**Kick-off: lamp assembly cell with a collaborative arm**

Car lamp plants ask us for a floor-standing cell in which an operator lays in a long lamp housing and a six-axis collaborative arm sets parts into it. Their own maintenance teams will run and repair it. We expect to build 30 cells a year.

**The work**
- Housings are up to 930 mm long. They may be gripped only by their rim, which is 24 mm wide (+0/−0.3) and lies 30 mm lower at both ends than along the middle. The belly hangs below the rim on the operator's side. Visible surfaces must not be marked.
- Parts to be fitted are 24 mm wide and weigh up to 0.5 kg. The arm's flange must carry 4 kg, so that other tools can follow.
- The arm returns to a taught point within ±0.1 mm.
- The operator stands, and lays the housing down between 850 and 1,050 mm above the floor. The front stays open: no door.

**The place**
- At most 2.2 m wide, 1.8 m deep and 2.6 m high in operation, with everything that sticks out.
- At most 800 kg. Two people roll the cell into the line and level it there.
- Single-phase 230 V, 2.4 kW at most. Plant air at 0.5 to 0.6 MPa.
- Dry, heated hall.

**Safety**
ISO 10218-2 and ISO/TS 15066 apply, and ISO 13851 if a start needs both hands. Assume that operators will reach in at the wrong moment.

**Service**
The plant changes a failed joint of the arm itself, without teaching the arm again. We supply the arm's spare parts, so the arm is part of this job.

**Cost**
Parts and materials at most EUR 45,000 a cell. Moulds, patterns and jigs together at most EUR 30,000, since lamp models change and the cell will change with them.

Processes and suppliers are open.

---

## What the brief comes down to

A 930 mm housing must lie in front of the operator, yet within reach of a 4 kg arm. The front is open, so a hand can meet whatever moves. Tooling of EUR 30,000 for 30 cells a year rules out most moulds.

## Bringing a long lamp to a short arm

The arm stands at the back, 1,083 mm behind the front face. With the fixture out, the housing's ends lie √(894² + 465²) = 1,008 mm from J1. A shuttle with 350 mm of stroke brings them to √(544² + 465²) = 716 mm. Links of 335 and 350 mm, with the gripper 96 mm off the last axis, reach about 770 mm with the tool plumb.

| Choice | Rejected | Why it loses |
|---|---|---|
| 350 mm shuttle | Arm that reaches 1,008 mm | J2's load grows from 73 to at least 73 × 1,008/770 = 96 N m; its drive is rated at 95 |
| 350 mm shuttle | Turntable with two fixtures | Two 1,440 × 470 plates swing through 1,720 mm; with the arm's 178 mm foot and two 45 mm rails that is 1,988 mm, over the 1.8 m |
| Aluminium deck, 19.05 mm | Steel deck of equal stiffness, 13.2 mm | 269 kg against 133; the cell would weigh 836 kg |
| Strain-wave joints | Planetary gears | 3 arc minutes of backlash at 800 mm is 0.7 mm |
| Printed arm covers | Injection moulding | Five moulds for 30 of each cover a year |

The fixture plate is 1,440 mm wide for housing, clamps and handles. The frame, 1,880 mm wide, leaves 175 mm between plate and posts. The roof at 2,154 mm clears the upright arm, whose flange reaches 1,781 mm.

## An open front that hands can pass

The light curtain stands about 50 mm from the shuttle's front. ISO 13855 wants at least 100 mm, so no curtain here can stop fast motion in time. I therefore make slow motion safe, and fit a 660 mm curtain in an opening of about 990 mm. It stops the cell, but isn't the only guard.

- The shuttle goes in at 400 mm/s only while both start buttons are held. It returns at 100 mm/s and at most 140 N.
- Three safety edges give 15 mm. Two hang under the lower of the shuttle's two plates. They alone would leave the fronts of both plates bare, so the third, 1,440 mm long and 62 mm high, stands before these over their full width. About 60 kg at 100 mm/s carries 0.3 J: 2 mm of braking at 140 N, plus 4 mm in an assumed 40 ms of reaction.
- The arm keeps to 250 mm/s and 140 N.

## Holding the rim without marking it

Three acetal nests on aluminium stands carry the rim 130 mm above the plate; two end blocks carry its ends at 100 mm. A wedge supports the belly. Two more nests hold the parts to be fitted. Three swing clamps each pull (20² − 12²) × π/4 × 0.5 = 100 N, and swing 90° clear for loading.

The gripper presses with 30 N. With rubber pads (friction about 0.6) it holds 2 × 30 × 0.6 = 36 N, against 5 N of part weight.

## Six joints in three sizes

Every joint is one coaxial module: frameless motor, hollow strain-wave reducer, brake, two encoders. Loads are static, with estimated link masses and 4 kg centred level with the flange's face, 96 mm off J6 like the gripper.

| Axis | Needs, N m | Rated / peak | Motor × ratio | Brake holds |
|---|---|---|---|---|
| J1 | no gravity load | 95 / 157 | 1.25 × 101 | 151 |
| J2 | 33 payload + 40 links = 73 | 95 / 157 | 1.25 × 101 | 151 |
| J3 | 20 + 11 = 31 | 45 / 70 | 0.5 × 121 | 73 |
| J4 | 9 | 45 / 70 | 0.5 × 121 | 73 |
| J5 | 6 | 8.9 / 14 | 0.2 × 101 | 25 |
| J6 | 4 | 8.9 / 14 | 0.2 × 101 | 25 |

J2's rating is 1.25 × 101 at 75 % efficiency. The reducer's crossed roller bearing carries the next link; its tilting capacity is to be confirmed with the supplier. At J2's peak the upper arm sees about 5 MPa, and the base's M8 bolts 157/0.107/2 = 730 N each.

The second encoder reads the output, behind the reducer's flexing. One count of its 19 bits is 0.01 mm at 800 mm.

## Processes for 30 a year

| Pieces | Material | Process | What it asks of the shape |
|---|---|---|---|
| Posts, rails | 6063-T6 | sawn, drilled in jigs | square ends, M8 in the core holes |
| Panels, doors, roof | steel DC01, 1.52 and 1.9 mm | laser, folding, powder | inside radius equal to the sheet |
| Deck, fixture plates | 6061-T6 | laser, jig drilling | flat outlines |
| Stands, risers, fingers | 6061-T6 | milling | two set-ups |
| Nests, end blocks, wedge | acetal | milling | plain profiles |
| Six arm links | A356 | sand casting, machined mouths | 4 to 5 mm walls, draft, one core |
| Five arm covers | PA12 | powder printing, paint | no draft needed |
| Motor housings, end caps | 6061-T6 | turning | two chuckings |
| Output and tool flanges | 7075-T6 | turning | hard-anodised |
| Rotor shafts; cable tubes | 42CrMo4; stainless 304 | turning, grinding | ground seats |
| Sill, castor plates | S235 | sawing; laser | stock sections |
| Windows | polycarbonate, 4 mm | routing | wide holes for thermal growth |

Bought: motors, reducers, brakes, encoders, the two wrist drives, linear guides, ball screw module, clamp cylinders, gripper, castors and controls.

Six castors rated at 250 kg carry the cell. With one off the floor, the others average 800/5 = 160 kg; of four, the remaining three would average 267 kg. The highest load on one castor, on an uneven floor, is still to be worked out.

## Power, cables and air

The two supplies give 1,920 W at 48 V and 240 W at 24 V. At 90 % efficiency that draws 2,400 W. Fused 48 V pairs run inside the arm: one each to J1 to J4, one shared by J5 and J6. The tool's cable runs outside on two clips, so it can be changed without opening the arm; it limits how far J4 and J6 may turn. Air and signals reach the shuttle through a 16-link chain; only the lamp's test lead hangs free.

## Building and repairing it

The lower frame comes first, then controls, floor, castors, panels and deck. Arm, shuttle and fixture go on while the deck is still open from above. The upper frame, windows, roof and front fittings follow.

Four rear door leaves give access and need 425 mm behind the cell. Dowels clock each joint module to its neighbours, and its zero is stored in its encoders.

## Check against the brief

| Target | Verdict |
|---|---|
| 930 mm housing, 24 mm rim | length met: 934 mm between end blocks. Width open: a 24.0 mm rim has no play in the 24 mm notches, which need a plus tolerance |
| No marks | to be tested; the buyer must say whether the wedge may touch the belly |
| Parts 24 mm wide, 0.5 kg | met: pads close from 36 to 22 mm |
| 4 kg at the flange | met for static torque, centred level with the flange's face and up to 96 mm off J6; bearing capacity to be confirmed |
| ±0.1 mm | to be tested |
| Loading height 850 to 1,050 mm | met: 917 and 947 mm |
| Open front | met: no door, about 990 mm high |
| 2.2 × 1.8 × 2.6 m | met: 1.91 × 1.62 × 2.35 m, with cables, screen and lamp tower; 2.45 m high with the folding tower raised |
| 800 kg, rolled and levelled | mass met: 700 kg estimated; rolling and levelling by two people to be tested |
| 230 V, 2.4 kW | met at 90 % supply efficiency. All motors peaking together would draw (48 × 62 + 240)/0.9 = 3.6 kW for up to 4 s. The arm controller therefore holds its six drives to 28 A together, and the shuttle's driver is set to 7 A. These 35 A hold also at the peaks, which costs acceleration but draws only (48 × 35 + 240)/0.9 = 2.1 kW |
| Air 0.5 to 0.6 MPa | met: clamps pull 100 N at 0.5; whether this holds the housing while parts go in is to be tested |
| Dry, heated hall | met: sheet steel is powder-coated or galvanised |
| Safety standards | two-hand start missed: its buttons, 1,564 mm apart and 700 mm up, are beyond a standing operator's two hands and must move closer together. The rest to be tested, with contact forces measured |
| Joint change without teaching | missed at ±0.1 mm: 0.03 mm of play in J2's mounting dowel hole alone shifts the tool by ±0.015 × 770/50 = ±0.23 mm. The dowels need a closer fit; then to be tested |
| Cost | not costed; served by sand castings, printed covers, stock profiles and laser-cut sheet. Parts, and patterns with jigs, must each be priced against their limit |

Trade-offs I accept:
- A hand can pass under and over the curtain, so the arm's 250 mm/s limit costs cycle time.
- At the housing's ends the gripper must point outward, so a part's heading isn't free there.

Still open: under the plates, the safety edges leave 30 mm free on each side of the shuttle's drive. There only the speed and force limits protect: no rubber edge stops the shuttle or softens its blow. The gaps must stay, since narrower ones could trap a finger against the drive; whether the limits suffice there is to be shown by measuring contact forces before release.

design.py (build123d, millimetres) builds the pieces and their assembly, and ends with product, the parts list, where each made piece names the folder of its shop programs. Its other words: bodies: what moves as one, the first standing still; joins: how the copies of a body hold; joints: a tree, each at 0 in the pose drawn; stops: copies that meet at the end of a range; loops: pins that close a linkage; couples: gears, screws, belts and cables; followers: pushed along until they touch; cables: drawn only; order: each copy with the way it comes from, and how far; show: about six seconds of the product at work; yearly: how many are made in a year; spec: the ratings, loads, sizes and flows of such a product; drives: what moves each axis; tools: tool points with their payload. Part 1 of 6:

FILE: design.py
"""Lamp assembly cell: a profile-framed enclosure, a clamping fixture and a six-axis collaborative arm."""

import math
from bisect import bisect
from collections import defaultdict
from dataclasses import dataclass
from functools import cache
from itertools import accumulate

from build123d import *


ON = (Align.CENTER, Align.CENTER, Align.MIN)
UNDER = (Align.CENTER, Align.CENTER, Align.MAX)
CUT = Mode.SUBTRACT
X, Y, Z = Vector(1, 0, 0), Vector(0, 1, 0), Vector(0, 0, 1)

# ---------------------------------------------------------------- holes and common features

PITCH = {2: 0.4, 2.5: 0.45, 3: 0.5, 4: 0.7, 5: 0.8, 6: 1, 8: 1.25, 12: 1.75}
TAP_DRILL = {2: 1.6, 2.5: 2.05, 3: 2.5, 4: 3.3, 5: 4.2, 6: 5, 8: 6.8, 12: 10.2}
CLEARANCE = {2: 2.4, 2.5: 2.9, 3: 3.4, 4: 4.5, 5: 5.5, 6: 6.6, 8: 9}
SUNK_HEAD = 2.24  # ISO 10642: head across, in diameters
EDGE_BREAK = 0.3  # on the cut edges of sheet and plate that a hand meets


@dataclass(frozen=True)
class Drilled:
    """A hole that enters at a point. kind: plain, tapped (d is the thread), reamed, or flat (a counterbore)."""

    at: Vector
    along: Vector
    d: float
    depth: float
    kind: str = "plain"
    sunk: float = 0
    through: bool = True

    @property
    def pilot_depth(self):
        return self.depth + (3 * PITCH[self.d] if self.kind == "tapped" and not self.through else 0)


def ring_of(count, radius, start=0, z=0):
    return [Vector(radius, 0, z).rotate(Axis.Z, start + 360 * k / count) for k in range(count)]


def grid(xs, ys, z=0):
    return [Vector(x, y, z) for x in xs for y in ys]


def both(value):
    return (-value, value)


def drill(holes):
    """Cuts the holes from the piece that is being built."""
    tools = []
    for hole in holes:
        r = hole.d / 2
        side = [(0, -1), (r, -1)]
        if hole.sunk:
            side = [(0, -8), (hole.sunk / 2 + 2, -8), (hole.sunk / 2 + 2, -2), (r, hole.sunk / 2 - r)]
        side.append((r, hole.depth))
        if hole.pilot_depth > hole.depth:
            r = TAP_DRILL[hole.d] / 2
            side += [(r, hole.depth), (r, hole.pilot_depth)]
        side.append((0, hole.pilot_depth + (0 if hole.through or hole.kind == "flat" else 0.6 * r)))
        half = Face(Wire.make_polygon([(x, 0, z) for x, z in side]))
        tools.append(Plane(hole.at, z_dir=hole.along) * Solid.revolve(half, 360, Axis.Z))
    if tools:
        add(tools, mode=CUT)


def break_outline(piece, size):
    """Breaks both edges round the flat piece that is being built; with a size of 0 it stays as cut."""
    if size:
        faces = piece.faces().sort_by(Axis.Z)
        chamfer(faces[0].outer_wire().edges() + faces[-1].outer_wire().edges(), size)


def half_section(points):
    """The half section of a round piece, from (diameter, z) corners; a third number chamfers that corner."""
    corners = []
    for k, (d, z, *edge) in enumerate(points):
        here = Vector(d / 2, z)
        beside = [Vector(p[0] / 2, p[1]) for p in (points[k - 1], points[(k + 1) % len(points)])]
        corners += [here + (p - here).normalized() * edge[0] for p in beside] if edge else [here]
    return Plane.XZ * Face(Wire.make_polygon(corners))


def round_piece(points, holes=()):
    with BuildPart() as piece:
        revolve(half_section(points), Axis.Z)
        drill(holes)
    return piece.part


def sleeve(outside, inside, z0, z1, holes=()):
    return round_piece([(inside, z0), (outside, z0), (outside, z1), (inside, z1)], holes)


def threads(holes):
    """The tapped holes of a bought unit, as the product lists them."""
    return [{"male": False, "d": h.d, "pitch": PITCH[h.d], "from": tuple(h.at), "to": tuple(h.at + h.along * h.depth)} for h in holes if h.kind == "tapped"]


# ---------------------------------------------------------------- standard fasteners

CAP_HEAD = {2: (3.8, 1.5), 2.5: (4.5, 2), 3: (5.5, 2.5), 4: (7, 3), 5: (8.5, 4), 6: (10, 5), 8: (13, 6)}  # ISO 4762: head, key
BUTTON_HEAD = {3: (5.7, 1.65, 2), 4: (7.6, 2.2, 2.5), 5: (9.5, 2.75, 3), 6: (10.5, 3.3, 4), 8: (14, 4.4, 5)}  # ISO 7380: head, height, key


def screw(d, length, head, key, top):
    with BuildPart() as piece:
        revolve(half_section([(0, -length), (d, -length, 0.1 * d), *head, (0, top)]), Axis.Z)
        with BuildSketch(Plane.XY.offset(top)):
            RegularPolygon(key / 2, 6, major_radius=False)
        extrude(amount=-0.4 * d, mode=CUT)
    return piece.part


def make_cap_screw(d, length):
    head, key = CAP_HEAD[d]
    return screw(d, length, [(d, 0), (head, 0), (head, d, 0.1 * d)], key, d)


def make_button_screw(d, length):
    head, high, key = BUTTON_HEAD[d]
    return screw(d, length, [(d, 0), (head, 0), (head, 0.15 * high), (0.8 * head, 0.65 * high), (0.45 * head, high)], key, high)


def make_sunk_screw(d, length):
    return screw(d, length, [(d, -(SUNK_HEAD - 1) * d / 2), (SUNK_HEAD * d, 0)], BUTTON_HEAD[d][2], 0)


def make_cone_screw(d, length):
    """ISO 4027. z = 0 is its socket end; the cone ends in a flat of a quarter of the thread."""
    with BuildPart() as piece:
        revolve(half_section([(0, -length), (d / 4, -length), (d, 3 * d / 8 - length), (d, 0, 0.1 * d), (0, 0)]), Axis.Z)
        with BuildSketch():
            RegularPolygon(d / 4, 6, major_radius=False)
        extrude(amount=-0.6 * d, mode=CUT)
    return piece.part


def make_dowel(d, length):
    return round_piece([(0, 0), (d, 0, 0.1 * d), (d, length, 0.1 * d), (0, length)])


def make_diamond_pin(d, length, shank, under=0):
    """Above its shank only two lands, at +x and -x, touch the hole. under: by which they are ground smaller than the shank."""
    with BuildPart() as piece:
        add(make_dowel(d, length))
        with BuildSketch(Plane.XY.offset(shank)):
            Circle(d)
            Polygon((0.8 * d, 0), (0, 0.4 * d), (-0.8 * d, 0), (0, -0.4 * d), align=None, mode=CUT)
        extrude(amount=length, mode=CUT)
        if under:
            revolve(half_section([(d - under, shank), (d + 1, shank), (d + 1, length), (d - under, length)]), Axis.Z, mode=CUT)
    return piece.part


def make_nut(d, across, high, insert=0):
    with BuildPart() as piece:
        with BuildSketch():
            RegularPolygon(across / 2, 6, major_radius=False)
        extrude(amount=high)
        revolve(half_section([(d, 0), (1.17 * across, 0, 0.09 * across), (1.17 * across, high, 0.09 * across), (d, high)]), Axis.Z, mode=Mode.INTERSECT)
        if insert:
            revolve(half_section([(d, high), (across - 0.4, high), (0.8 * across, high + insert), (d, high + insert)]), Axis.Z)
    return piece.part


CLINCH = {3: (4.2, 6.3, 1.5), 4: (5.4, 7.9, 2)}  # self-clinching nuts: shank, body, height
STUD = 4


def clinch_holes(points, along, thread, depth):
    return [Drilled(p, along, CLINCH[thread][0], depth) for p in points]


def stud_holes(points, depth):
    return [Drilled(p, Z, STUD, depth) for p in points]


def make_clinch_nut(d):
    shank, body, high = CLINCH[d]
    return round_piece([(d, -0.9), (shank, -0.9), (shank, 0), (body, 0), (body, high), (d, high)])


def make_stud():
    return round_piece([(0, 0), (STUD, 0), (STUD, 12, 0.45), (0, 12)])


# ---------------------------------------------------------------- joint modules
# One coaxial module in three sizes. z runs toward the output; z = 0 is the mouth of the link that holds the module.

SEAM = 1  # gap between two links
LIP = 1.2  # of the end cap, before the rear bearing
FLOAT = 0.8  # the room for the wave spring, before the front bearing
SPIGOT = 3  # of the end cap in the motor housing
PILOT = 1.5  # height of the reducer's centring steps
GLUE = 0.05  # play of a bonded seat
SLIP = 0.04  # play of a pilot
SOCKET_PLAY = 0.12  # of an output flange in its link
GRIP_FIT = 0.01  # of a bearing on its shaft
TUBE_FITS = (0.006, 0.015)  # of the cable tube: k5 in its bearing, pressed into the reducer
SLIDE_FIT = 0.02  # play of the bearings' outer rings, and of the hubs on the rotor shaft
DOWEL_FITS = (-0.02, 0.03)  # of a dowel's hole: where it is pressed in, and where it slips
PIN_HEAD_FIT = 0.02  # by which the head of a module's diamond pin is under its shank
DRAW = 0.4  # by which a flange's dimples lie off the cone screws, so that these draw it onto its ledge
BOARD_T = 1.6
KEY, KEY_L, KEY_SEAT = 2, 5, 1.2  # round-ended parallel key
KEYWAY = 1.984  # P9
SLEEVE = (4.2, 3.4)  # round the motor's leads
SOCKETS = {"bus out": 0, "encoder": 90, "motor": 150, "brake": 210, "supply": 270, "bus in": 340}  # degrees round a drive board
MOTOR_PLUGS = {"Large": Vector(2, 12), "Medium": Vector(-2.5, 12)}  # the backs of the plugs that lie flat under these boards
SUPPLY_PLUG = Vector(-11, -25.5)  # likewise on a medium board, since the elbow's wall is only 13 over it
SOCKET_PEGS = {"Large": (Vector(4.8, 35.5), 1.8), "Medium": (Vector(2.1, 25.5), 3)}  # hole for the supply socket's peg: place, across
FLAT_PLUG_H, UPRIGHT_SOCKET_H, BUS_PLUG_L = 2.5, 16, 4.5  # a flat plug's middle and a large board's supply socket, over the board; a bus plug's back, from its socket's middle
PLUG_OUT = {"motor": 12, "flat": 8.5, "upright": 6}  # how far the motor's plug and the supply plugs stand out of their sockets


@dataclass(frozen=True)
class Module:
    name: str
    gear: tuple  # strain-wave reducer: flange, body, output hub and flexspline across; height; flange thickness
    mount: tuple  # screws into the link: circle, count, thread, length
    output: tuple  # screws into the reducer's output: circle, count, thread, length
    can: float  # motor housing across
    plate: float  # its flange
    motor: tuple  # stator outside and bore, magnet bore, stack, end turns
    bearing: tuple  # bore, outside, width, inner ring
    hollow: float  # bore of the rotor shaft
    tube: tuple  # cable tube: outside, wall
    brake: tuple  # height, disc, screw thread and length, circle of the encoder's screws
    flange: tuple  # output flange: outside, inside, height over the mouth, web
    link: tuple  # screws into that flange: thread, circle of the axial ones
    seal: tuple  # lip seal: outside, width
    ratio: int
    bus: float  # radius of the drive board's supply and bus sockets
    standoff: float  # under the drive board
    front_seal: tuple  # on the rotor shaft, in the motor housing: outside, width
    tip_seal: tuple  # on the rotor shaft's tip, in the reducer's output: bore, outside, width
    circlip: tuple  # DIN 471, before the wave generator and behind the brake's hub: groove across, groove's width, thickness
    tube_bearing: tuple  # bore, outside, width
    dowel: float  # across; four times as long
    cone: tuple  # cone screws round the output flange: thread, length

    @property
    def z_out(self):
        return -self.seal[1]

    @property
    def z_gear(self):
        return self.z_out - self.gear[4]

    @property
    def z_ledge(self):
        return self.z_gear - self.plate

    @property
    def z_seat(self):
        return self.z_gear + PILOT - self.front_seal[1] - 0.5

    @property
    def z_front(self):
        return self.z_seat - FLOAT - self.bearing[2]

    @property
    def z_stator(self):
        return self.z_front - 1 - self.motor[4]

    @property
    def z_rear(self):
        return self.z_stator - self.motor[3] - self.motor[4] - 1

    @property
    def z_brake(self):
        return self.z_rear - LIP - self.bearing[2]

    @property
    def z_encoder(self):
        return self.z_brake - self.brake[0]

    @property
    def z_tail(self):
        return self.z_encoder + 3.5 + self.circlip[1]  # the back of the brake's hub

    @property
    def z_board(self):
        return self.z_encoder - BOARD_T - self.standoff

    @property
    def z_radial(self):
        return (self.flange[2] + SEAM) / 2

    @property
    def nose(self):
        return self.bearing[0] - 1

    @property
    def shoulder(self):
        return self.bearing[3] - 0.8  # bears on a bearing's inner ring only

    @property
    def z_hub(self):
        return self.z_gear + self.gear[5] + 2

    @property
    def z_nose(self):
        return self.z_hub + self.circlip[1] + (self.nose - 4) / 10  # the land beyond the groove, to DIN 471

    @property
    def z_tip(self):
        return self.z_nose + 0.7 + self.tip_seal[2]

    def keys(self):
        """Where the keys of the brake's hub and of the wave generator lie on the rotor shaft; z looks out of the keyway."""
        return [Plane((self.nose / 2 - KEY_SEAT, 0, z), Z, X) for z in (self.z_tail + 4, self.z_hub - 3)]

    def socket(self, name, z=0):
        """Where a lead meets the drive board."""
        return ring_of(1, self.motor[0] / 2 - 3.5 if name in ("motor", "brake", "encoder") else self.bus, SOCKETS[name], z)[0]

    def mount_points(self, z):
        return ring_of(self.mount[1], self.mount[0] / 2, 180 / self.mount[1], z)

    def output_points(self, z):
        return ring_of(self.output[1], self.output[0] / 2, 0, z)

    def brake_points(self, z):
        return ring_of(3, (self.can + self.motor[0]) / 4, 0, z)

    def encoder_points(self, z):
        return ring_of(3, self.brake[4] / 2, 60, z)

    def axial_points(self, z):
        return ring_of(6, self.link[1] / 2, 30, z)

    def radial_ways(self):
        return ring_of(6, 1)

    @property
    def pin_shank(self):
        return self.plate / 2 + 2 * self.dowel  # of the diamond pin at the mount: round in the link and the motor housing, relieved in the reducer

    def dowel_point(self, where, z):
        """One dowel clocks each face between the two links: at the mount, the reducer's output and the flange's rim."""
        circle, angle = {"mount": (self.mount[0], 0), "output": (self.output[0], 30), "rim": ((self.flange[0] + self.flange[1]) / 2, 15)}[where]
        return ring_of(1, circle / 2, angle, z)[0]

    def dowel_hole(self, where, z, along, depth, pressed=False, through=False):
        return [Drilled(self.dowel_point(where, z), along, self.dowel + DOWEL_FITS[not pressed], depth, "reamed", through=through)]


# Catalogue sizes 25, 20 and 14, short cup
LARGE = Module("Large", (110, 88, 68, 62, 36, 10), (100, 8, 4, 25), (52, 6, 6, 20), 86, 5, (69, 42, 34, 18, 6), (25, 37, 7, 28.8), 17.5, (15.875, 1.65), (18, 52, 3, 25, 72), (100, 72, 17, 10), (5, 86), (112, 6), 101, 32,
               standoff=12, front_seal=(32, 4), tip_seal=(22, 28, 4), circlip=(22.9, 1.3, 1.2), tube_bearing=(15, 21, 4), dowel=4, cone=(6, 12))
MEDIUM = Module("Medium", (80, 66, 52, 50, 28, 8), (73, 6, 3, 20), (40, 6, 4, 16), 66, 4, (50, 32, 26, 14, 5), (20, 32, 7, 23.8), 14, (12.7, 1.65), (15, 36, 3, 25, 55), (70, 48, 15, 9), (4, 59), (82, 6), 121, 25.5,
                standoff=12, front_seal=(26, 4), tip_seal=(17, 23, 3), circlip=(18, 1.3, 1.2), tube_bearing=(12, 18, 4), dowel=3, cone=(5, 16))
SMALL = Module("Small", (58, 46, 37, 35, 20, 6), (52, 6, 2.5, 16), (17.5, 6, 3, 10), 46, 3, (38, 25, 19, 12, 4), (15, 24, 5, 17.9), 10.5, (9.525, 1.25), (13, 25, 2, 20, 37), (50, 32, 13, 7), (3, 0), (60, 5), 101, 16,
               standoff=5, front_seal=(21, 3), tip_seal=(13, 19, 3), circlip=(13.4, 1.1, 1), tube_bearing=(9, 14, 3), dowel=2, cone=(4, 10))
O_RING, O_RING_ROOM = 1, (1.35, 0.78)  # between reducer and motor housing: cord; its rebate, wide and deep
TOOL_FACE = 27  # the tool flange over the wrist's mouth
TOOL_CIRCLE, TOOL_PILOT = 40, 25  # ISO 9409-1-40-4-M6


def clear_holes(points, along, thread, depth):
    return [Drilled(p, along, CLEARANCE[thread], depth) for p in points]


def blind_taps(points, along, thread, depth):
    return [Drilled(p, along, thread, depth, "tapped", through=False) for p in points]


def open_taps(points, along, thread, depth):
    return [Drilled(p, along, thread, depth, "tapped") for p in points]


def roller_race(m, play):
    """The crossed roller bearing between a reducer's housing and its output, from the output down."""
    hub, z = m.gear[2] + play, m.z_out - 0.25 * m.gear[4]
    return [(hub, z + 2), (hub + 4, z), (hub, z - 2), (hub, m.z_out - 0.45 * m.gear[4] - play / 2)]


def make_reducer_housing(m):
    flange, body, hub, flex, _, thick = m.gear
    top, z, (wide, deep) = m.z_out - PILOT - 0.5, m.z_gear, O_RING_ROOM
    race = roller_race(m, 0.06)
    pilot = [(flex + 8, z + PILOT + 0.2), (flex + 8, z + deep), (flex + 8 + 2 * wide, z + deep), (flex + 8 + 2 * wide, z)]
    outside = [(flange, z, 0.5), (flange, z + thick), (body, z + thick), (body, top, 0.5), (hub + 0.06, top)]
    inside = [(flex + 2, race[-1][1]), (flex + 2, z + thick), (flex + 0.1, z + thick), (flex + 0.1, z + PILOT + 0.2)]
    return round_piece(pilot + outside + race + inside, clear_holes(m.mount_points(z + thick), -Z, m.mount[2], thick) + m.dowel_hole("mount", z, Z, thick, through=True))


def make_mount_pin(m):
    return make_diamond_pin(m.dowel, 4 * m.dowel, m.pin_shank, PIN_HEAD_FIT)


def make_o_ring(m):
    with BuildPart() as piece:
        Torus((m.gear[3] + 8 + O_RING) / 2, O_RING / 2)
    return piece.part


def reducer_output_holes(m):
    return open_taps(m.output_points(m.z_out), -Z, m.output[2], m.output[3] - m.flange[3] + PILOT + 1)


def make_reducer_output(m):
    """Output hub and flexspline cup, with the seats of the cable tube and of the seal on the rotor shaft's tip."""
    flex, (tip, seal, wide) = m.gear[3], m.tip_seal
    race, bore = roller_race(m, 0), m.tube_bearing[0]
    floor, rim = race[-1][1], m.z_gear + PILOT + 0.5
    cup = [(flex, floor), (flex, rim), (flex - 1.2, rim), (flex - 1.2, floor - 1), (seal + 4, floor - 1), (seal + 4, m.z_tip - wide)]
    seats = [(seal, m.z_tip - wide, 0.3), (seal, m.z_tip), (tip + 1, m.z_tip), (tip + 1, m.z_tip + 0.5), (bore, m.z_tip + 0.5)]
    dowel = m.dowel_hole("output", m.z_out, -Z, 4 * m.dowel - m.flange[3] + PILOT + 1)
    return round_piece([(bore, m.z_out), (m.gear[2], m.z_out, 0.3), *race, *cup, *seats], reducer_output_holes(m) + dowel)


def keyed_hub(m, points):
    with BuildPart() as piece:
        revolve(half_section(points), Axis.Z)
        Box(m.nose / 2 + 1, KEY + 0.02, 300, align=(Align.MIN, Align.CENTER, Align.CENTER), mode=CUT)
    return piece.part


def make_key():
    with BuildPart() as piece:
        with BuildSketch():
            SlotOverall(KEY_L, KEY)
        extrude(amount=KEY)
    return piece.part


def make_wave_generator(m):
    """It slips onto the shaft and its key, and lies between a shoulder and a circlip."""
    rim, z0, z1 = m.gear[3] - 1.3, m.z_gear + PILOT + 0.5, m.z_hub
    web = [(rim - 8, z1), (rim - 8, z1 - 2), (m.nose + 5, z1 - 2), (m.nose + 5, z1)]
    return keyed_hub(m, [(m.nose, z0, 0.2), (rim, z0), (rim, z1), *web, (m.nose, z1)])


def make_circlip(m):
    groove, _, thick = m.circlip
    with BuildPart() as piece:
        with BuildSketch():
            Circle(groove / 2 + 2.2)
            Circle(groove / 2, mode=CUT)
            Rectangle(groove, 2, align=(Align.MAX, Align.CENTER), mode=CUT)
        extrude(amount=thick)
    return piece.part


def make_shaft_seal(shaft, outside, wide):
    """Thin-section lip seal as sold: 0.1 over its bore, and its lip 0.4 under the shaft. z = 0 is its back."""
    case = [(outside + 0.1, 0, 0.3), (outside + 0.1, wide, 0.3), (outside - 1.6, wide), (outside - 1.6, 1.2)]
    return round_piece(case + [(shaft + 2.4, 1.2), (shaft + 1, wide - 0.4), (shaft - 0.4, wide - 0.7), (shaft - 0.4, wide - 1.1), (shaft + 1.2, 0)])


def make_wave_spring(m):
    """Four waves of 0.4 strip, which stand 0.3 higher than their room before the front bearing."""
    r, high, strip = m.bearing[1] / 2 - 0.2, FLOAT + 0.3, 0.4
    wave = [(x * (r - 1), high - strip - 0.15 if k % 2 else -0.15) for k, x in enumerate((-1.2, -1, -0.6, 0, 0.6, 1, 1.2))]
    with BuildPart() as piece:
        with BuildSketch(Plane.XZ):
            Polygon(*wave, *[(x, z + strip) for x, z in wave[::-1]], align=None)
        extrude(amount=r + 1, both=True)
        revolve(half_section([(2 * r - 3.6, -1), (2 * r, -1), (2 * r, 2), (2 * r - 3.6, 2)]), Axis.Z, mode=Mode.INTERSECT)
    return piece.part


def motor_housing_section(m):
    """Flange and pilot for the reducer, the seats of the shaft seal and the floating front bearing, the stator's shoulder and bore."""
    flange, pilot, stator, seat = m.gear[0], m.gear[3] + 8 - SLIP, m.motor[0], m.bearing[1] + SLIDE_FIT
    end, top = m.z_rear - SPIGOT, m.z_gear + PILOT
    outside = [(m.can, end, 0.5), (m.can, m.z_ledge), (flange, m.z_ledge, 0.3), (flange, m.z_gear, 0.3), (pilot, m.z_gear), (pilot, top, 0.3)]
    inside = [(m.front_seal[0], top, 0.3), (m.front_seal[0], m.z_seat), (seat, m.z_seat), (seat, m.z_front, 0.3), (stator - 2, m.z_front), (stator - 2, m.z_stator), (stator + GLUE, m.z_stator), (stator + GLUE, end, 0.3)]
    return outside + inside


def motor_housing_holes(m):
    screws = clear_holes(m.mount_points(m.z_gear), -Z, m.mount[2], m.plate) + blind_taps(m.brake_points(m.z_rear - SPIGOT), Z, m.brake[2], 3 * m.brake[2] + 1)
    return screws + m.dowel_hole("mount", m.z_gear, -Z, m.plate, through=True)


def make_motor_housing(m):
    return round_piece(motor_housing_section(m), motor_housing_holes(m))


def end_cap_section(m):
    """The rear bearing locates the rotor both ways: its outer ring is bonded in, between the cap's lip and the brake's face."""
    seat, spigot, face, ledge = m.bearing[1] + SLIDE_FIT, m.motor[0], m.z_rear - SPIGOT, m.z_rear - LIP
    outside = [(m.can, m.z_brake, 0.3), (m.can, face, 0.3), (spigot, face), (spigot, m.z_rear, 0.3)]
    return outside + [(m.bearing[1] - 4, m.z_rear, 0.2), (m.bearing[1] - 4, ledge), (seat, ledge), (seat, m.z_brake, 0.3)]


def lead_hole(m, z, depth, lead="motor", d=3.5):
    return [Drilled(m.socket(lead, z), Z, d, depth)]


def make_lead_sleeve(length):
    return sleeve(SLEEVE[0] - GLUE, SLEEVE[1], 0, length)


def end_cap_holes(m):
    return clear_holes(m.brake_points(m.z_brake), Z, m.brake[2], m.z_rear - m.z_brake + 1) + lead_hole(m, m.z_brake, m.z_rear - m.z_brake, d=SLEEVE[0])


def make_end_cap(m):
    return round_piece(end_cap_section(m), end_cap_holes(m))


def rotor_shaft_section(m, stock=0):
    """From the tail: brake hub, rear bearing, magnets against a collar, front bearing and seal, wave generator, tip seal. stock: for grinding."""
    seat, shoulder, magnet = m.bearing[0] + GRIP_FIT + stock, m.shoulder, m.motor[2] - GLUE
    tail, hub, tip = m.z_encoder + 0.5, m.nose - SLIDE_FIT + stock, m.tip_seal[0] + stock
    back, front = m.z_stator - m.motor[3], m.z_gear + PILOT + 0.5
    rear = [(hub, tail, 0.3), (hub, m.z_brake + 0.2), (seat, m.z_brake + 1), (seat, m.z_rear - LIP), (shoulder, m.z_rear - LIP), (shoulder, back), (magnet, back, 0.3)]
    collar = [(magnet, m.z_stator), (magnet + 3, m.z_stator), (magnet + 3, m.z_stator + 2), (shoulder, m.z_stator + 2), (shoulder, m.z_front)]
    nose = [(seat, m.z_front), (seat, front, 0.1), (hub, front), (hub, m.z_nose, 0.25), (tip, m.z_nose), (tip, m.z_tip, 0.4)]
    return rear + collar + nose + [(m.hollow, m.z_tip, 0.3), (m.hollow, tail, 0.3)]


def circlip_grooves(m):
    """Across, from, to: behind the brake's hub, and before the wave generator."""
    across, wide, _ = m.circlip
    return [(across, m.z_tail - wide, m.z_tail), (across, m.z_hub, m.z_hub + wide)]


def make_rotor_shaft(m):
    with BuildPart() as piece:
        revolve(half_section(rotor_shaft_section(m)), Axis.Z)
        for d, z0, z1 in circlip_grooves(m):
            revolve(half_section([(d, z0), (m.nose + 1, z0), (m.nose + 1, z1), (d, z1)]), Axis.Z, mode=CUT)
        with BuildSketch(*m.keys()):
            SlotOverall(KEY_L, KEYWAY)
        extrude(amount=KEY, mode=CUT)
    return piece.part


def make_stator(m):
    outside, bore, _, stack, turns = m.motor
    z0, z1 = m.z_stator - stack, m.z_stator
    back = [(bore, z0), (bore + 2, z0), (bore + 2, z0 - turns, 1), (outside - 3, z0 - turns, 1), (outside - 3, z0), (outside, z0)]
    return round_piece(back + [(outside, z1), (outside - 3, z1), (outside - 3, z1 + turns, 1), (bore + 2, z1 + turns, 1), (bore + 2, z1), (bore, z1)])


def make_rotor(m):
    return sleeve(m.motor[1] - 1, m.motor[2], m.z_stator - m.motor[3], m.z_stator)


def ball_track(m, play):
    inner, middle = m.bearing[3] + play, m.bearing[2] / 2
    return [(inner, middle + 1), (inner + 2, middle), (inner, middle - 1)]


def make_bearing_inner(m):
    bore, _, wide, inner = m.bearing
    return round_piece([(bore, 0), (bore, wide), (inner, wide), *ball_track(m, 0), (inner, 0)])


def make_bearing_outer(m):
    _, outside, wide, inner = m.bearing
    shield = [(outside - 3, wide), (outside - 3, wide - 0.3), (inner + 0.06, wide - 0.3), *ball_track(m, 0.06), (inner + 0.06, 0.3), (outside - 3, 0.3), (outside - 3, 0)]
    return round_piece([(outside, 0, 0.3), (outside, wide, 0.3), *shield])


def brake_seat(m):
    """Where the heads of the brake's screws bear."""
    return m.z_rear - SPIGOT - (m.brake[3] - 3 * m.brake[2])


def brake_holes(m):
    thread = m.brake[2]
    heads = [Drilled(p, Z, CAP_HEAD[thread][0] + 0.7, brake_seat(m) - m.z_encoder, "flat") for p in m.brake_points(m.z_encoder)]
    return clear_holes(m.brake_points(m.z_encoder), Z, thread, m.brake[0]) + heads + open_taps(m.encoder_points(m.z_encoder), Z, thread, 7) + lead_hole(m, m.z_encoder, m.brake[0])


def make_brake_body(m):
    """Friction plate, armature and spring-loaded coil body, with a recess for the circlip and the motor's encoder ring. The plate bears on the rear bearing's outer ring.
    It is slimmer than the link's pilot bore, and leads the module in."""
    z, end, disc, bore, recess = m.z_brake, m.z_encoder, m.brake[1] + 1, m.nose + 5, m.z_tail + 0.5
    slot = [(bore, z - 4.2), (disc, z - 4.2), (disc, z - 1.8), (m.bearing[1] - 4, z - 1.8), (m.bearing[1] - 4, z)]
    return round_piece([(m.can - 1, z), (m.can - 1, end, 0.8), (m.nose + 12, end), (m.nose + 12, recess), (bore, recess), *slot], brake_holes(m))


def make_brake_disc(m):
    """Its hub holds the rear bearing's inner ring against the shaft's shoulder, and a circlip holds the hub."""
    z, disc, hub = m.z_brake - 2, m.brake[1], m.nose + 4
    nose = [(m.nose, m.z_brake, 0.3), (m.shoulder, m.z_brake), (m.shoulder, z)]
    return keyed_hub(m, nose + [(disc, z), (disc, z - 2), (hub, z - 2), (hub, m.z_tail), (m.nose, m.z_tail)])


def make_motor_ring(m):
    return sleeve(m.nose + 10, m.nose + GLUE, m.z_encoder + 0.5, m.z_tail - m.circlip[1])


def make_encoder_head(m):
    """A board on a hub, in which the cable tube's bearing slides."""
    z, (_, bearing, wide) = m.z_encoder - BOARD_T, m.tube_bearing
    hub = [(bearing + 3, z), (bearing + 3, m.z_encoder - wide), (bearing + SLIDE_FIT, m.z_encoder - wide, 0.3), (bearing + SLIDE_FIT, m.z_encoder)]
    holes = clear_holes(m.encoder_points(z), Z, m.brake[2], BOARD_T) + lead_hole(m, z, BOARD_T) + lead_hole(m, z, BOARD_T, "brake")
    return round_piece([(m.can - 2, m.z_encoder), (m.can - 2, z), *hub], holes)


def make_tube_bearing(m, outer):
    bore, outside, wide = m.tube_bearing
    return sleeve(outside, bore + 2.06, 0, wide) if outer else sleeve(bore + 2, bore, 0, wide)


def make_output_ring(m):
    """Its hub stops on the inner ring of the tube's bearing, which sets the reading gap of 0.5."""
    (bore, bearing, wide), face, end = m.tube_bearing, m.z_encoder - BOARD_T - 0.5, tube_ends(m)[0]
    z = m.z_encoder - wide
    return round_piece([(bore + GLUE, z), (bore + 1.8, z), (bore + 1.8, z - 0.4), (bearing + 4, z - 0.4), (bearing + 4, face), (m.nose + 10, face), (m.nose + 10, end), (bore + GLUE, end)])


def tube_ends(m):
    return m.z_encoder - m.tube_bearing[2] - 2.5, m.z_out


def cable_tube_section(m, stock=0):
    """A journal with a shoulder at each end: for its bearing, and for the reducer's output. stock: for grinding."""
    (tail, head), outside, bore = tube_ends(m), m.tube[0], m.tube[0] - 2 * m.tube[1]
    rear, front = (m.tube_bearing[0] + fit + stock for fit in TUBE_FITS)
    return [(rear, tail, 0.3), (rear, m.z_encoder), (outside, m.z_encoder), (outside, m.z_tip + 0.5), (front, m.z_tip + 0.5), (front, head, 0.3), (bore, head, 0.3), (bore, tail, 0.3)]


def make_cable_tube(m):
    return round_piece(cable_tube_section(m))


def flange_section(m, inside, top):
    outside, hub, bore, foot = m.flange[0] - SOCKET_PLAY, m.gear[2] + SLIP, round(m.tube[0]) + 1, m.z_out - PILOT
    web = foot + m.flange[3]
    return [(outside, foot, 0.3), (outside, top, 0.8), (inside, top, 0.5), (inside, web), (bore, web, 0.5), (bore, m.z_out, 0.3), (hub, m.z_out), (hub, foot, 0.3)]


def flange_screw_holes(m):
    web = m.flange[3] - PILOT
    return clear_holes(m.output_points(m.z_out), Z, m.output[2], web) + m.dowel_hole("output", m.z_out, Z, web, pressed=True, through=True)


def output_flange_section(m):
    return flange_section(m, m.flange[1], m.flange[2])


def output_flange_holes(m):
    """A link is held by cone screws in the dimples round the rim, or by screws into its face."""
    thread, dimple, r = m.link[0], m.cone[0] + 1, (m.flange[0] - SOCKET_PLAY) / 2
    radial = [Drilled(way * r + Z * (m.z_radial - DRAW), -way, 2, dimple / 2 + 0.5, sunk=dimple, through=False) for way in m.radial_ways()]
    axial = blind_taps(m.axial_points(m.flange[2]), -Z, thread, 2.5 * thread + 1) if m.link[1] else []
    return flange_screw_holes(m) + radial + axial + m.dowel_hole("rim", m.flange[2], -Z, 2.5 * m.dowel + 1, pressed=True)


def make_output_flange(m):
    return round_piece(output_flange_section(m), output_flange_holes(m))


def tool_flange_section():
    return flange_section(SMALL, TOOL_PILOT, TOOL_FACE)


def tool_flange_holes():
    dowel = Drilled(Vector(TOOL_CIRCLE / 2, 0, TOOL_FACE), -Z, 6.02, 8, "reamed", through=False)
    return flange_screw_holes(SMALL) + blind_taps(ring_of(4, TOOL_CIRCLE / 2, 45, TOOL_FACE), -Z, 6, 12) + [dowel]


def make_tool_flange():
    return round_piece(tool_flange_section(), tool_flange_holes())


def make_lip_seal(m):
    """As sold: 0.2 over its bore, and its lip 0.6 under the flange."""
    outside, wide, shaft = m.seal[0] + 0.2, m.seal[1], m.flange[0] - SOCKET_PLAY
    return round_piece([(outside, 0), (outside, -wide, 0.4), (outside - 3, -wide), (outside - 3, -2), (shaft + 3, -2), (shaft + 1.5, -4), (shaft - 0.6, -3.5), (shaft - 0.6, -3), (shaft + 2, 0)])


def standoff_holes(m):
    return open_taps([Z * m.standoff], -Z, m.brake[2], min(m.standoff - 0.5, 7))


def make_standoff(m):
    """Hexagon spacer, male and female."""
    with BuildPart() as piece:
        with BuildSketch():
            RegularPolygon(m.brake[2] / 2 + 1, 6, major_radius=False)
        extrude(amount=m.standoff)
        Cylinder(m.brake[2] / 2, 6, align=UNDER)
        drill(standoff_holes(m))
    return piece.part


def board_size(m):
    """Outside and cable hole."""
    return m.can - 2, 11


def board_face(m):
    return m.z_board - BOARD_T


def make_drive_board(m):
    peg, across = SOCKET_PEGS[m.name]
    return sleeve(*board_size(m), 0, BOARD_T, [Drilled(p, Z, 3.2, BOARD_T) for p in m.encoder_points(0)] + [Drilled(peg, Z, across, BOARD_T)])


WRIST_SOCKET = (8.5, 6.5, 4.2)  # keyed sockets on the wrist's drives, with four 10 A contacts 3 apart


def make_wrist_drive():
    """A miniature servo drive, sold for slim joints. Its two sockets each carry supply and bus, and look away from the motor."""
    with BuildPart() as piece:
        add(sleeve(*board_size(SMALL), 0, BOARD_T, clear_holes(SMALL.encoder_points(0), Z, SMALL.brake[2], BOARD_T)))
        for name in ("supply", "bus out"):
            with Locations(Rot(0, 0, 90 - SOCKETS[name]) * Pos(0, -SMALL.bus, BOARD_T)):
                Box(*WRIST_SOCKET, align=ON)
        with Locations(*ring_of(2, 12, 140, BOARD_T)):
            Box(7, 7, 1.2, align=ON)
    return piece.part


RING_H = 18
RINGS = {"Large": (124, 118), "Medium": (103, 94), "Small": (74, 66)}  # red rings: outside, and the step they sit on


def red_ring_section(m):
    outside, step = RINGS[m.name]
    return [(step + 0.1, -RING_H, 0.4), (outside, -RING_H, 1), (outside, 0, 1), (step + 0.1, 0, 0.4)]


def make_red_ring(m):
    return round_piece(red_ring_section(m))


# ---------------------------------------------------------------- links of the arm
# Each link has x forward, y along the shoulder's axis and z up.

BASE_H = 175  # J1's seam over the deck
SHOULDER_H = 122  # J2 over that seam
UPPER_ARM = 335  # J2 to J3
FOREARM = 350  # J3 to J5
WRIST_OFFSET = 80  # J4 to J6
WRIST_L = 88  # J5 to the wrist's mouth
J2_SEAM, J3_SEAM, J4_SEAM, J5_SEAM = -98, -70, 91, -33
WALL = 4.5  # of the castings
DRAFT = math.tan(math.radians(1.5))
RUN_ON = 6  # a link's body runs so far past a face that is machined
COVER_GAP = 0.4


def oval(row, at):
    """A section from (u0, v0) to (u1, v1) in the parting plane, half thick to each side. full: 2 is an ellipse, 3 a full one."""
    u0, v0, u1, v1, half, full = row
    middle, across = Vector(u0 + u1, v0 + v1) / 2, Vector(u1 - u0, v1 - v0) / 2
    lean, sides = across.normalized() * min(DRAFT * half, 0.6 * across.length), []
    for high in (Z * half, Z * -half):
        fine = []
        for k in range(201):
            c, s = math.cos(k * math.pi / 200), math.sin(k * math.pi / 200) ** (2 / full) if 0 < k < 200 else 0
            fine.append(middle + (across - lean * s) * math.copysign(abs(c) ** (2 / full), c) + high * s)
        run = [0, *accumulate((b - a).length for a, b in zip(fine, fine[1:]))]
        spots = [(bisect(run, s := run[-1] * k / 10) - 1, s) for k in range(1, 10)]
        points = [fine[0], *(fine[i] + (fine[i + 1] - fine[i]) * ((s - run[i]) / (run[i + 1] - run[i])) for i, s in spots), fine[-1]]
        ways = [(high * way - lean).normalized() * (run[-1] / 10) for way in (1, -1)]
        sides.append(Edge.make_spline(points, ways, parameters=list(range(11)), scale=False))
    return at * Wire(sides)


def even(rows, count):
    """Rows at even steps, on curves that pass through the given ones and never overshoot them."""
    steps = [max(math.dist(a[:2], b[:2]), math.dist(a[2:4], b[2:4]), math.hypot(a[0] - b[0], a[4] - b[4])) for a, b in zip(rows, rows[1:])]
    rates = [[(v - u) / h for u, v in zip(a, b)] for a, b, h in zip(rows, rows[1:], steps)]
    slopes = [rates[0], *([2 * p * q / (p + q) if p * q > 0 else 0 for p, q in zip(a, b)] for a, b in zip(rates, rates[1:])), rates[-1]]
    out = []
    for i in range(count):
        s, k = i * sum(steps) / (count - 1), 0
        while k < len(steps) - 1 and s > steps[k]:
            s, k = s - steps[k], k + 1
        t, h = s / steps[k], steps[k]
        out.append([(1 + 2 * t) * (1 - t) ** 2 * a + t * (1 - t) ** 2 * h * p + t * t * (3 - 2 * t) * b + t * t * (t - 1) * h * q for a, b, p, q in zip(rows[k], rows[k + 1], slopes[k], slopes[k + 1])])
    return out


def hub_end(row, way):
    """Rows that close a link round a joint's axis, as a barrel with rounded rims."""
    u, v0, _, v1, half, full = row
    out = []
    for angle in (18, 36, 52, 66, 77, 85):
        s, c = math.sin(math.radians(angle)), math.cos(math.radians(angle))
        wide = (v1 - v0) / 2 * (1 - s**full) ** (1 / full)
        out.append((u + way * half * s, (v0 + v1) / 2 - wide, u + way * half * s, (v0 + v1) / 2 + wide, half * c, full - (full - 2) * s**4))
    return out[::way]


def lofted(rows, at, wall=0, hubs=(False, False), count=16):
    """A link's outer body, or with a wall the room inside it."""
    inner = []
    for k, row in enumerate(rows):
        before, after = rows[max(k - 1, 0)], rows[min(k + 1, len(rows) - 1)]
        a, b = Vector(*row[:2]), Vector(*row[2:4])
        way = (b - a).normalized()
        slant = [max(abs(way.cross((Vector(*after[i : i + 2]) - Vector(*before[i : i + 2])).normalized()).Z), 0.6) for i in (0, 2)]
        a, b = a + way * wall / slant[0], b - way * wall / slant[1]
        inner.append((a.X, a.Y, b.X, b.Y, row[4] - wall / min(slant), row[5]))
    inner = (hub_end(inner[0], -1) if hubs[0] else []) + inner + (hub_end(inner[-1], 1) if hubs[1] else [])
    return Solid.make_loft([oval(row, at) for row in even(inner, count)])


def along(*rows):
    """Rows square to the link: (station, from, to, half, full)."""
    return [(u, v0, u, v1, half, full) for u, v0, v1, half, full in rows]


def turned_on(at, points):
    """A round body on the z axis of a plane."""
    return at.location * Rot(0, 0, 17) * Solid.revolve(half_section(points), 360, Axis.Z)


def drum(at, d, z0, z1, d1=None):
    return turned_on(at, [(0, z0), (d, z0), (d1 or d, z1), (0, z1)])


@dataclass(frozen=True)
class Seat:
    """What is machined at one mouth of a link. at: on its face, looking out. bores: (diameter, depth), the widest first."""

    at: Plane
    faced: float  # across the face; 0 where the seat is sunk into the skin
    bores: tuple
    boss: float  # across the metal that is cast round it
    holes: tuple = ()
    step: float = 0  # across the step for a red ring
    rise: float = 0  # of the skin over a sunk seat
    lead_in: bool = False  # a chamfer on its inner bore too

    def cutter(self):
        side, z = [(0, RUN_ON + self.rise + 2)], RUN_ON + self.rise + 2
        if self.faced:
            side += [(self.faced, z), (self.faced, 0)]
            if self.step:
                side[-1:] = [(self.faced, -RING_H), (self.step, -RING_H), (self.step, -0.4), (self.step - 0.8, 0)]
            side += [(self.bores[0][0] + 1, 0)]
            z = -0.5
        for d, depth in self.bores:
            side += [(d + 1, z), (d, z - 0.5)] * (self.lead_in and z < -1) or [(d, z)]
            side += [(d, -depth)]
            z = -depth
        side[-1] = (side[-1][0], z - 0.5)
        return turned_on(self.at, side + [(0, z - 0.5)])

    def metal(self):
        """What the room inside must leave standing."""
        depth = self.bores[-1][1]
        rim = [(self.faced + 10, RUN_ON + 2), (self.faced + 10, -6), (self.boss, -6)] if self.faced > self.boss else [(self.boss, RUN_ON + self.rise + 2)]
        return turned_on(self.at, [(0, RUN_ON + self.rise + 2), *rim, (self.boss, -depth), (0, -depth)])

    def drilled(self):
        return [Drilled(self.at.from_local_coords(h.at), self.at.from_local_coords(h.along) - self.at.origin, h.d, h.depth, h.kind, h.sunk, h.through) for h in self.holes]


def motor_seat(m, at, outside, ring=False):
    """A module goes in from outside: bore for its lip seal, ledge with tapped holes and a dowel hole, pilot for its housing."""
    ledge = 3.5 * m.mount[2] + 3
    taps = blind_taps(m.mount_points(m.z_ledge), -Z, m.mount[2], m.mount[3] - m.gear[5] - m.plate + 1)
    dowel = m.dowel_hole("mount", m.z_ledge, -Z, 2 * m.dowel)
    return Seat(at, outside, ((m.seal[0], -m.z_ledge), (m.can + 0.1, ledge - m.z_ledge)), m.seal[0] + 10, tuple(taps + dowel), RINGS[m.name][1] if ring else 0, lead_in=True)


WEB, LEDGE = 8, 5  # that a link's axial screws go through, and that cone screws draw a flange onto


def output_seat(m, at, outside, collar=0):
    """A socket for a module's output flange, with a hole for its dowel. In a collar, cone screws draw the flange onto the ledge; else screws go through the web."""
    depth, thread, pin = m.flange[2] - SEAM, m.link[0], m.dowel_point("rim", 0)
    dowel = lambda thick: [Drilled(Vector(pin.X, -pin.Y, -depth), -Z, m.dowel + DOWEL_FITS[1], thick, "reamed")]
    if collar:
        holes = [Drilled(way * (collar / 2 + 2) - Z * (m.z_radial - SEAM), -way, m.cone[0], (collar - m.flange[0]) / 2 + 3, "tapped") for way in m.radial_ways()]
        return Seat(at, outside, ((m.flange[0], depth), (m.flange[1] + 2, depth + LEDGE)), outside, tuple(holes + dowel(LEDGE)))
    holes = clear_holes(m.axial_points(-depth), -Z, thread, WEB + 2)
    holes += [Drilled(p, Z, 2 * thread + 1, 3, "flat") for p in m.axial_points(-depth - WEB - 3)]
    return Seat(at, outside, ((m.flange[0], depth), (m.flange[1] - 8, depth + WEB + 2)), m.flange[0] + 12, tuple(holes + dowel(WEB + 2)))


COVER_SCREW = 3


def cover_points(d, z=0):
    return ring_of(4, d / 2 - 4.5, 45, z)


def cover_seat(at, d, rise):
    return Seat(at, 0, ((d, 0), (d - 18, 7)), d + 8, tuple(open_taps(cover_points(d), -Z, COVER_SCREW, 7)), rise=rise)


def mouth(origin, out, x_dir=X):
    return Plane(origin, x_dir, out)


def cast_link(skin, room, seats, holes=()):
    with BuildPart() as piece:
        add(skin)
        add(room, mode=CUT)
        for seat in seats:
            add(seat.cutter(), mode=CUT)
        drill([hole for seat in seats for hole in seat.drilled()] + list(holes))
    return piece.part


def hollow(seats, first, *more):
    """The room that a link's core forms."""
    room = first.fuse(*more) if more else first
    for seat in seats:
        room = room.cut(seat.metal())
    return max(room.solids(), key=lambda solid: solid.volume)


ELBOW_CLIP, FOREARM_CLIP, CLIP_EYE = Vector(38, 0, 53.8), Vector(268, 12, 38.4), 7.5  # for the tool's cable


def clip_seat(at):
    return [Drilled(at + Z * 4, -Z, 12, 4, "flat"), Drilled(at, -Z, 3, 6, "tapped")]


def spare_holes(spots, wall=WALL):
    """Tapped through a link's wall for clips and the like, and shut by blanking screws. spots: place on the skin, way out, thread."""
    return [Drilled(Vector(p) + Vector(out).normalized() * 1.5, -Vector(out).normalized(), thread, wall + 3, "tapped") for p, out, thread in spots]


def make_blanking_screw(d):
    """ISO 4026, as long as it is thick. z = 0 is its socket end."""
    with BuildPart() as piece:
        revolve(half_section([(0, -d), (d, -d, 0.1 * d), (d, 0, 0.1 * d), (0, 0)]), Axis.Z)
        with BuildSketch():
            RegularPolygon(d / 4, 6, major_radius=False)
        extrude(amount=-0.4 * d, mode=CUT)
    return piece.part


COVER_FOOT = 2.5  # under the heads of a cover's screws


def cover(skin, inner, seat, d, screws):
    """A cover is the link's own skin over a seat: a shell with a rim, and sunk screws."""
    high = seat.rise + RUN_ON
    with BuildPart() as piece:
        add(skin)
        add(drum(seat.at, d, 0, high), mode=Mode.INTERSECT)
        add(inner & drum(seat.at, 2 * screws[0].length - 9, -1, high), mode=CUT)
        points = [seat.at.from_local_coords(p) for p in screws]
        drill(clear_holes(points, seat.at.z_dir, COVER_SCREW, high))
        drill([Drilled(p + seat.at.z_dir * (COVER_FOOT + 1), seat.at.z_dir, 6.2, high, "flat") for p in points])
    return piece.part


# Base: a flared foot with four flutes for its bolts, and a terminal box at its back
BASE_OUTLINE = [(89, 0), (85, 14), (77, 36), (70, 75), (64.5, 130), (62, 158), (60.5, BASE_H + RUN_ON)]  # radius, height
BOX_W, BOX_BACK, BOX_H = 110, 140, 150
FOOT_CIRCLE, FOOT_T, FLUTE = 152, 14, 21
BASE_FLOOR = 4  # stock under the foot
BASE_SEATS = [motor_seat(LARGE, mouth(Z * BASE_H, Z), 132, ring=True)]
BOX_DRAFT, BOX_WALL = 1.2, 5
LID_AT, LID, LID_WINDOW = Vector(-105, 0, BOX_H), (66, 94), (46, 68)  # over the terminal box
LID_SCREWS = grid(both(26), both(41))
TOOL_SOCKET = Vector(-7, 22)  # on the lid, for the tool's cable
BASE_SOCKET_H, BASE_SOCKET_D = 110, 24  # the arm's connector, on the box's back
PLUG_ELBOW = 42  # of its angled plug, off the box
BASE_SOCKET = Plane((-BOX_BACK - 4 + (BASE_SOCKET_H + BASE_FLOOR) * math.tan(math.radians(BOX_DRAFT)), -22, BASE_SOCKET_H), Y, (-X).rotate(Axis.Y, BOX_DRAFT))
RATING_PLATE, RATING_PLATE_H = (72, 44, 0.5), 118
RATING_PLANE = Plane((-92, BOX_W / 2 + 2 - (RATING_PLATE_H + BASE_FLOOR) * math.tan(math.radians(BOX_DRAFT)), RATING_PLATE_H), X, Y.rotate(Axis.X, BOX_DRAFT))
BASE_DOWELS = grid([0], both(79))


def foot_points(z=0):
    return ring_of(4, FOOT_CIRCLE / 2, 45, z)


def base_body(wall):
    """The base's outer body, or with a wall the room inside it."""
    outline = [(r - wall * 1.1, z) for r, z in BASE_OUTLINE]
    floor = -BASE_FLOOR - bool(wall)
    with BuildPart() as piece:
        with BuildSketch(Plane.XZ.rotated((0, 0, 180))):
            with BuildLine():
                Spline(outline)
                Polyline(outline[-1], (0, outline[-1][1]), (0, floor), (outline[0][0] + 0.5, floor), outline[0])
            make_face()
        revolve(axis=Axis.Z)
        with BuildSketch(Plane.XY.offset(floor)):
            with Locations((-BOX_BACK / 2 - 2, 0)):
                RectangleRounded(BOX_BACK + 4 - 2 * wall, BOX_W + 4 - 2 * wall, 14 - wall)
        extrude(amount=BOX_H - wall - floor, taper=BOX_DRAFT)
        with Locations(*foot_points(floor - 1 if wall else FOOT_T + 1.5)):
            Cone(FLUTE / 2 + wall, FLUTE / 2 + wall + 3.5, BASE_H - 20, align=ON, mode=CUT)
        if wall:
            with Locations(*[p + Z * (floor - 1) for p in BASE_DOWELS]):
                Cylinder(8, 22, align=ON, mode=CUT)
    return piece.part


@cache
def base_skin():
    return base_body(0)


@cache
def base_room():
    return hollow(BASE_SEATS, base_body(BOX_WALL))


def base_holes():
    feet = clear_holes(foot_points(), Z, 8, FOOT_T + 2) + [Drilled(p, -Z, 15, 3, "flat") for p in foot_points(FOOT_T + 3)]
    return feet + [Drilled(p, Z, 6.02, 9, "reamed", through=False) for p in BASE_DOWELS]


def box_holes():
    return open_taps([LID_AT + p for p in LID_SCREWS], -Z, 3, BOX_WALL) + [Drilled(BASE_SOCKET.origin, -BASE_SOCKET.z_dir, BASE_SOCKET_D + 0.5, BOX_WALL + 1)]


def lid_window():
    return Pos(LID_AT) * opening(*LID_WINDOW, 10)


def make_base():
    with BuildPart() as piece:
        add(cast_link(base_skin(), base_room(), BASE_SEATS))
        split(bisect_by=Plane.XY)
        extrude(lid_window(), -BOX_WALL - 1, mode=CUT)
        drill(base_holes() + box_holes())
    return piece.part


def make_base_lid():
    return plate(*LID, THICK, clear_holes(LID_SCREWS, Z, 3, THICK) + [Drilled(TOOL_SOCKET, Z, 16.2, THICK)], corner=8)


def latch_bead(across, z):
    """From its foot up: square behind, with a long ramp in front."""
    return [(across, z), (across + 0.8, z), (across + 0.8, z + 0.5), (across, z + 2.5)]


def make_panel_socket(thread, collar, high):
    """A round connector: its thread goes through the wall below z = 0, and a keyed insert with a bead stands on its collar."""
    with BuildPart() as piece:
        revolve(half_section([(0, -12), (thread, -12, 0.8), (thread, 0), (collar, 0), (collar, 3), (thread - 3, 3), *latch_bead(thread - 3, 5), (thread - 3, high, 0.5), (0, high)]), Axis.Z)
        with Locations((thread / 2 - 1.5, 0, 4)):
            Box(2, 2, high, align=ON, mode=CUT)
    return piece.part

def make_plug(thread, high, elbow=0):
    """Its slit sleeve snaps over a panel socket. With an elbow, at that height, its cable leaves toward +y."""
    top, bore = (elbow or high + 8) + 10, thread - 2.9
    with BuildPart() as piece:
        revolve(half_section([(bore, 3), (thread + 1, 3, 0.5), (thread + 1, high + 4, 1), (thread - 2, high + 4), (thread - 2, top, 2), (0, top), (0, high), (bore, high), *latch_bead(bore, 4.95)[::-1]]), Axis.Z)
        Box(1, thread + 2, high, align=ON, mode=CUT)
        Box(thread + 2, 1, high, align=ON, mode=CUT)
        if elbow:
            with Locations(Z * elbow):
                Cylinder(9.5, 40, rotation=(-90, 0, 0), align=ON)
    return piece.part


# Shoulder: a knee from J1's ring to J2's seam. Rows: inner point (y, z), outer point, half thickness, fullness
SHOULDER_ROWS = [(-61, SEAM - RUN_ON, 61, SEAM - RUN_ON, 61, 2), (-61, 10, 62, 18, 61.5, 2), (-62, 18, 70, 50, 66, 2), (-65, 24, 82, 97, 74, 2.1), (-69, 29, 86, 153, 80, 2.3),
                 (-74, 32, 68, 200, 83, 2.3), (-80, 34, 24, 217, 85, 2.2), (-89, 35, -38, 215, 86, 2.1), (J2_SEAM - RUN_ON, 36, J2_SEAM - RUN_ON, 208, 86, 2)]
SHOULDER_COVER = 112
SHOULDER_SPARES = spare_holes([((side * x, y, z), (side * u, v, w), thread) for side in (-1, 1)
                               for x, y, z, u, v, w, thread in ((82, -21, 154, 4, 0, 1, 5), (79, 22, 103, 5, 1, 0, 5), (44, 55, 53, 2, 3, -1, 5), (85, -73, 115, 1, 0, 0, 8))])
SHOULDER_SEATS = [output_seat(LARGE, mouth(Z * SEAM, -Z), 132, collar=120), motor_seat(LARGE, mouth((0, J2_SEAM, SHOULDER_H), -Y), 182), cover_seat(mouth((0, 46, SHOULDER_H), Y), SHOULDER_COVER, 42)]


@cache
def shoulder_body(wall=0):
    return lofted(SHOULDER_ROWS, Plane.YZ, wall, count=18)


def shoulder_room():
    return hollow(SHOULDER_SEATS, shoulder_body(WALL))


def make_shoulder():
    return cast_link(shoulder_body(), shoulder_room(), SHOULDER_SEATS, SHOULDER_SPARES)


def make_shoulder_cover():
    return cover(shoulder_body(), shoulder_body(3), SHOULDER_SEATS[2], SHOULDER_COVER - 2 * COVER_GAP, cover_points(SHOULDER_COVER))


# Upper arm: one-sided, swinging in toward the elbow. Rows: z, y from, y to, half width, fullness
UPPER_ARM_ROWS = along((0, -206, -106, 88, 3), (50, -204, -106, 83, 3), (100, -194, -104, 70, 2.8), (140, -176, -94, 59, 2.6), (180, -163, -85, 55, 2.5), (235, -152, -79, 56, 2.6), (290, -149, -77, 60, 2.8), (UPPER_ARM, -148, -77, 61, 3))
UPPER_ARM_SPINE = along((96, -132, -110, 20, 2.4), (106, -130, -98, 32, 3), (135, -122, -88, 36, 3), (180, -112, -79, 37, 3), (240, -106, -74, 38, 3), (300, -105, -73, 38, 3))  # the ridge up its inner face
UPPER_ARM_PARTING = Plane((0, 0, 0), Z, -X)
UPPER_ARM_COVERS = (120, 90)
UPPER_ARM_SEATS = [output_seat(LARGE, mouth((0, J2_SEAM - SEAM, 0), Y), 176), output_seat(MEDIUM, mouth((0, J3_SEAM - SEAM, UPPER_ARM), Y), 116),
                   cover_seat(mouth((0, -190, 0), -Y), UPPER_ARM_COVERS[0], 17), cover_seat(mouth((0, -134, UPPER_ARM), -Y), UPPER_ARM_COVERS[1], 16)]
UPPER_ARM_COLLARS = ((171, 160, 50), (110, 104, 38))  # across at the seam and inside, length


@cache
def upper_arm_body(wall=0):
    return lofted(UPPER_ARM_ROWS, UPPER_ARM_PARTING, wall, hubs=(True, True), count=36)


@cache
def upper_arm_spine(wall=0):
    return lofted(UPPER_ARM_SPINE[bool(wall) :], UPPER_ARM_PARTING, wall, count=20)


def upper_arm_collars(wall):
    return [drum(seat.at, inner - 2 * wall, -length, RUN_ON, outer - 2 * wall) for seat, (outer, inner, length) in zip(UPPER_ARM_SEATS, UPPER_ARM_COLLARS)]


def upper_arm_skin():
    return upper_arm_body().fuse(upper_arm_spine(), *upper_arm_collars(0))


def upper_arm_room():
    return hollow(UPPER_ARM_SEATS, upper_arm_body(WALL), upper_arm_spine(WALL), *upper_arm_collars(WALL))


def make_upper_arm():
    return cast_link(upper_arm_skin(), upper_arm_room(), UPPER_ARM_SEATS)


def make_upper_arm_cover(end):
    d = UPPER_ARM_COVERS[end]
    return cover(upper_arm_body(), upper_arm_body(3), UPPER_ARM_SEATS[2 + end], d - 2 * COVER_GAP, cover_points(d))


# Elbow: a teardrop with a drooping tail. Rows: x, z from, z to, half width, fullness
ELBOW_ROWS = along((-194, -27, -15, 6, 2), (-188, -35, -4, 16, 2), (-172, -47, 16, 31, 2), (-145, -59, 39, 46, 2.1), (-110, -67, 57, 57, 2.2), (-70, -68, 65, 63, 2.3), (-20, -64, 64, 63, 2.4), (30, -57, 57, 58, 2.3), (70, -51, 51, 51, 2), (J4_SEAM - SEAM + RUN_ON, -50, 50, 50, 2))
TAIL_SEAM, TAIL_CIRCLE = -105, 104
ELBOW_SPARES = spare_holes([((46, 54, -8), (2, 9, -1), 5)])
ELBOW_TAIL = mouth((TAIL_SEAM, 0, -4), -X, Z)
ELBOW_SEATS = [motor_seat(MEDIUM, mouth((0, J3_SEAM, 0), -Y), 116), output_seat(MEDIUM, mouth((J4_SEAM - SEAM, 0, 0), X, Z), 110, collar=99),
               Seat(ELBOW_TAIL, 140, ((TAIL_CIRCLE - 18, 8),), 140, tuple(open_taps(cover_points(TAIL_CIRCLE), -Z, COVER_SCREW, 8)))]


@cache
def elbow_body(wall=0):
    return lofted(ELBOW_ROWS[2 * bool(wall) :], Plane.XZ, wall, count=24)


def elbow_skin():
    body = elbow_body().cut(drum(ELBOW_TAIL, 200, RUN_ON, 100))
    return body.fuse(drum(ELBOW_SEATS[0].at, 111, -60, RUN_ON, 107))
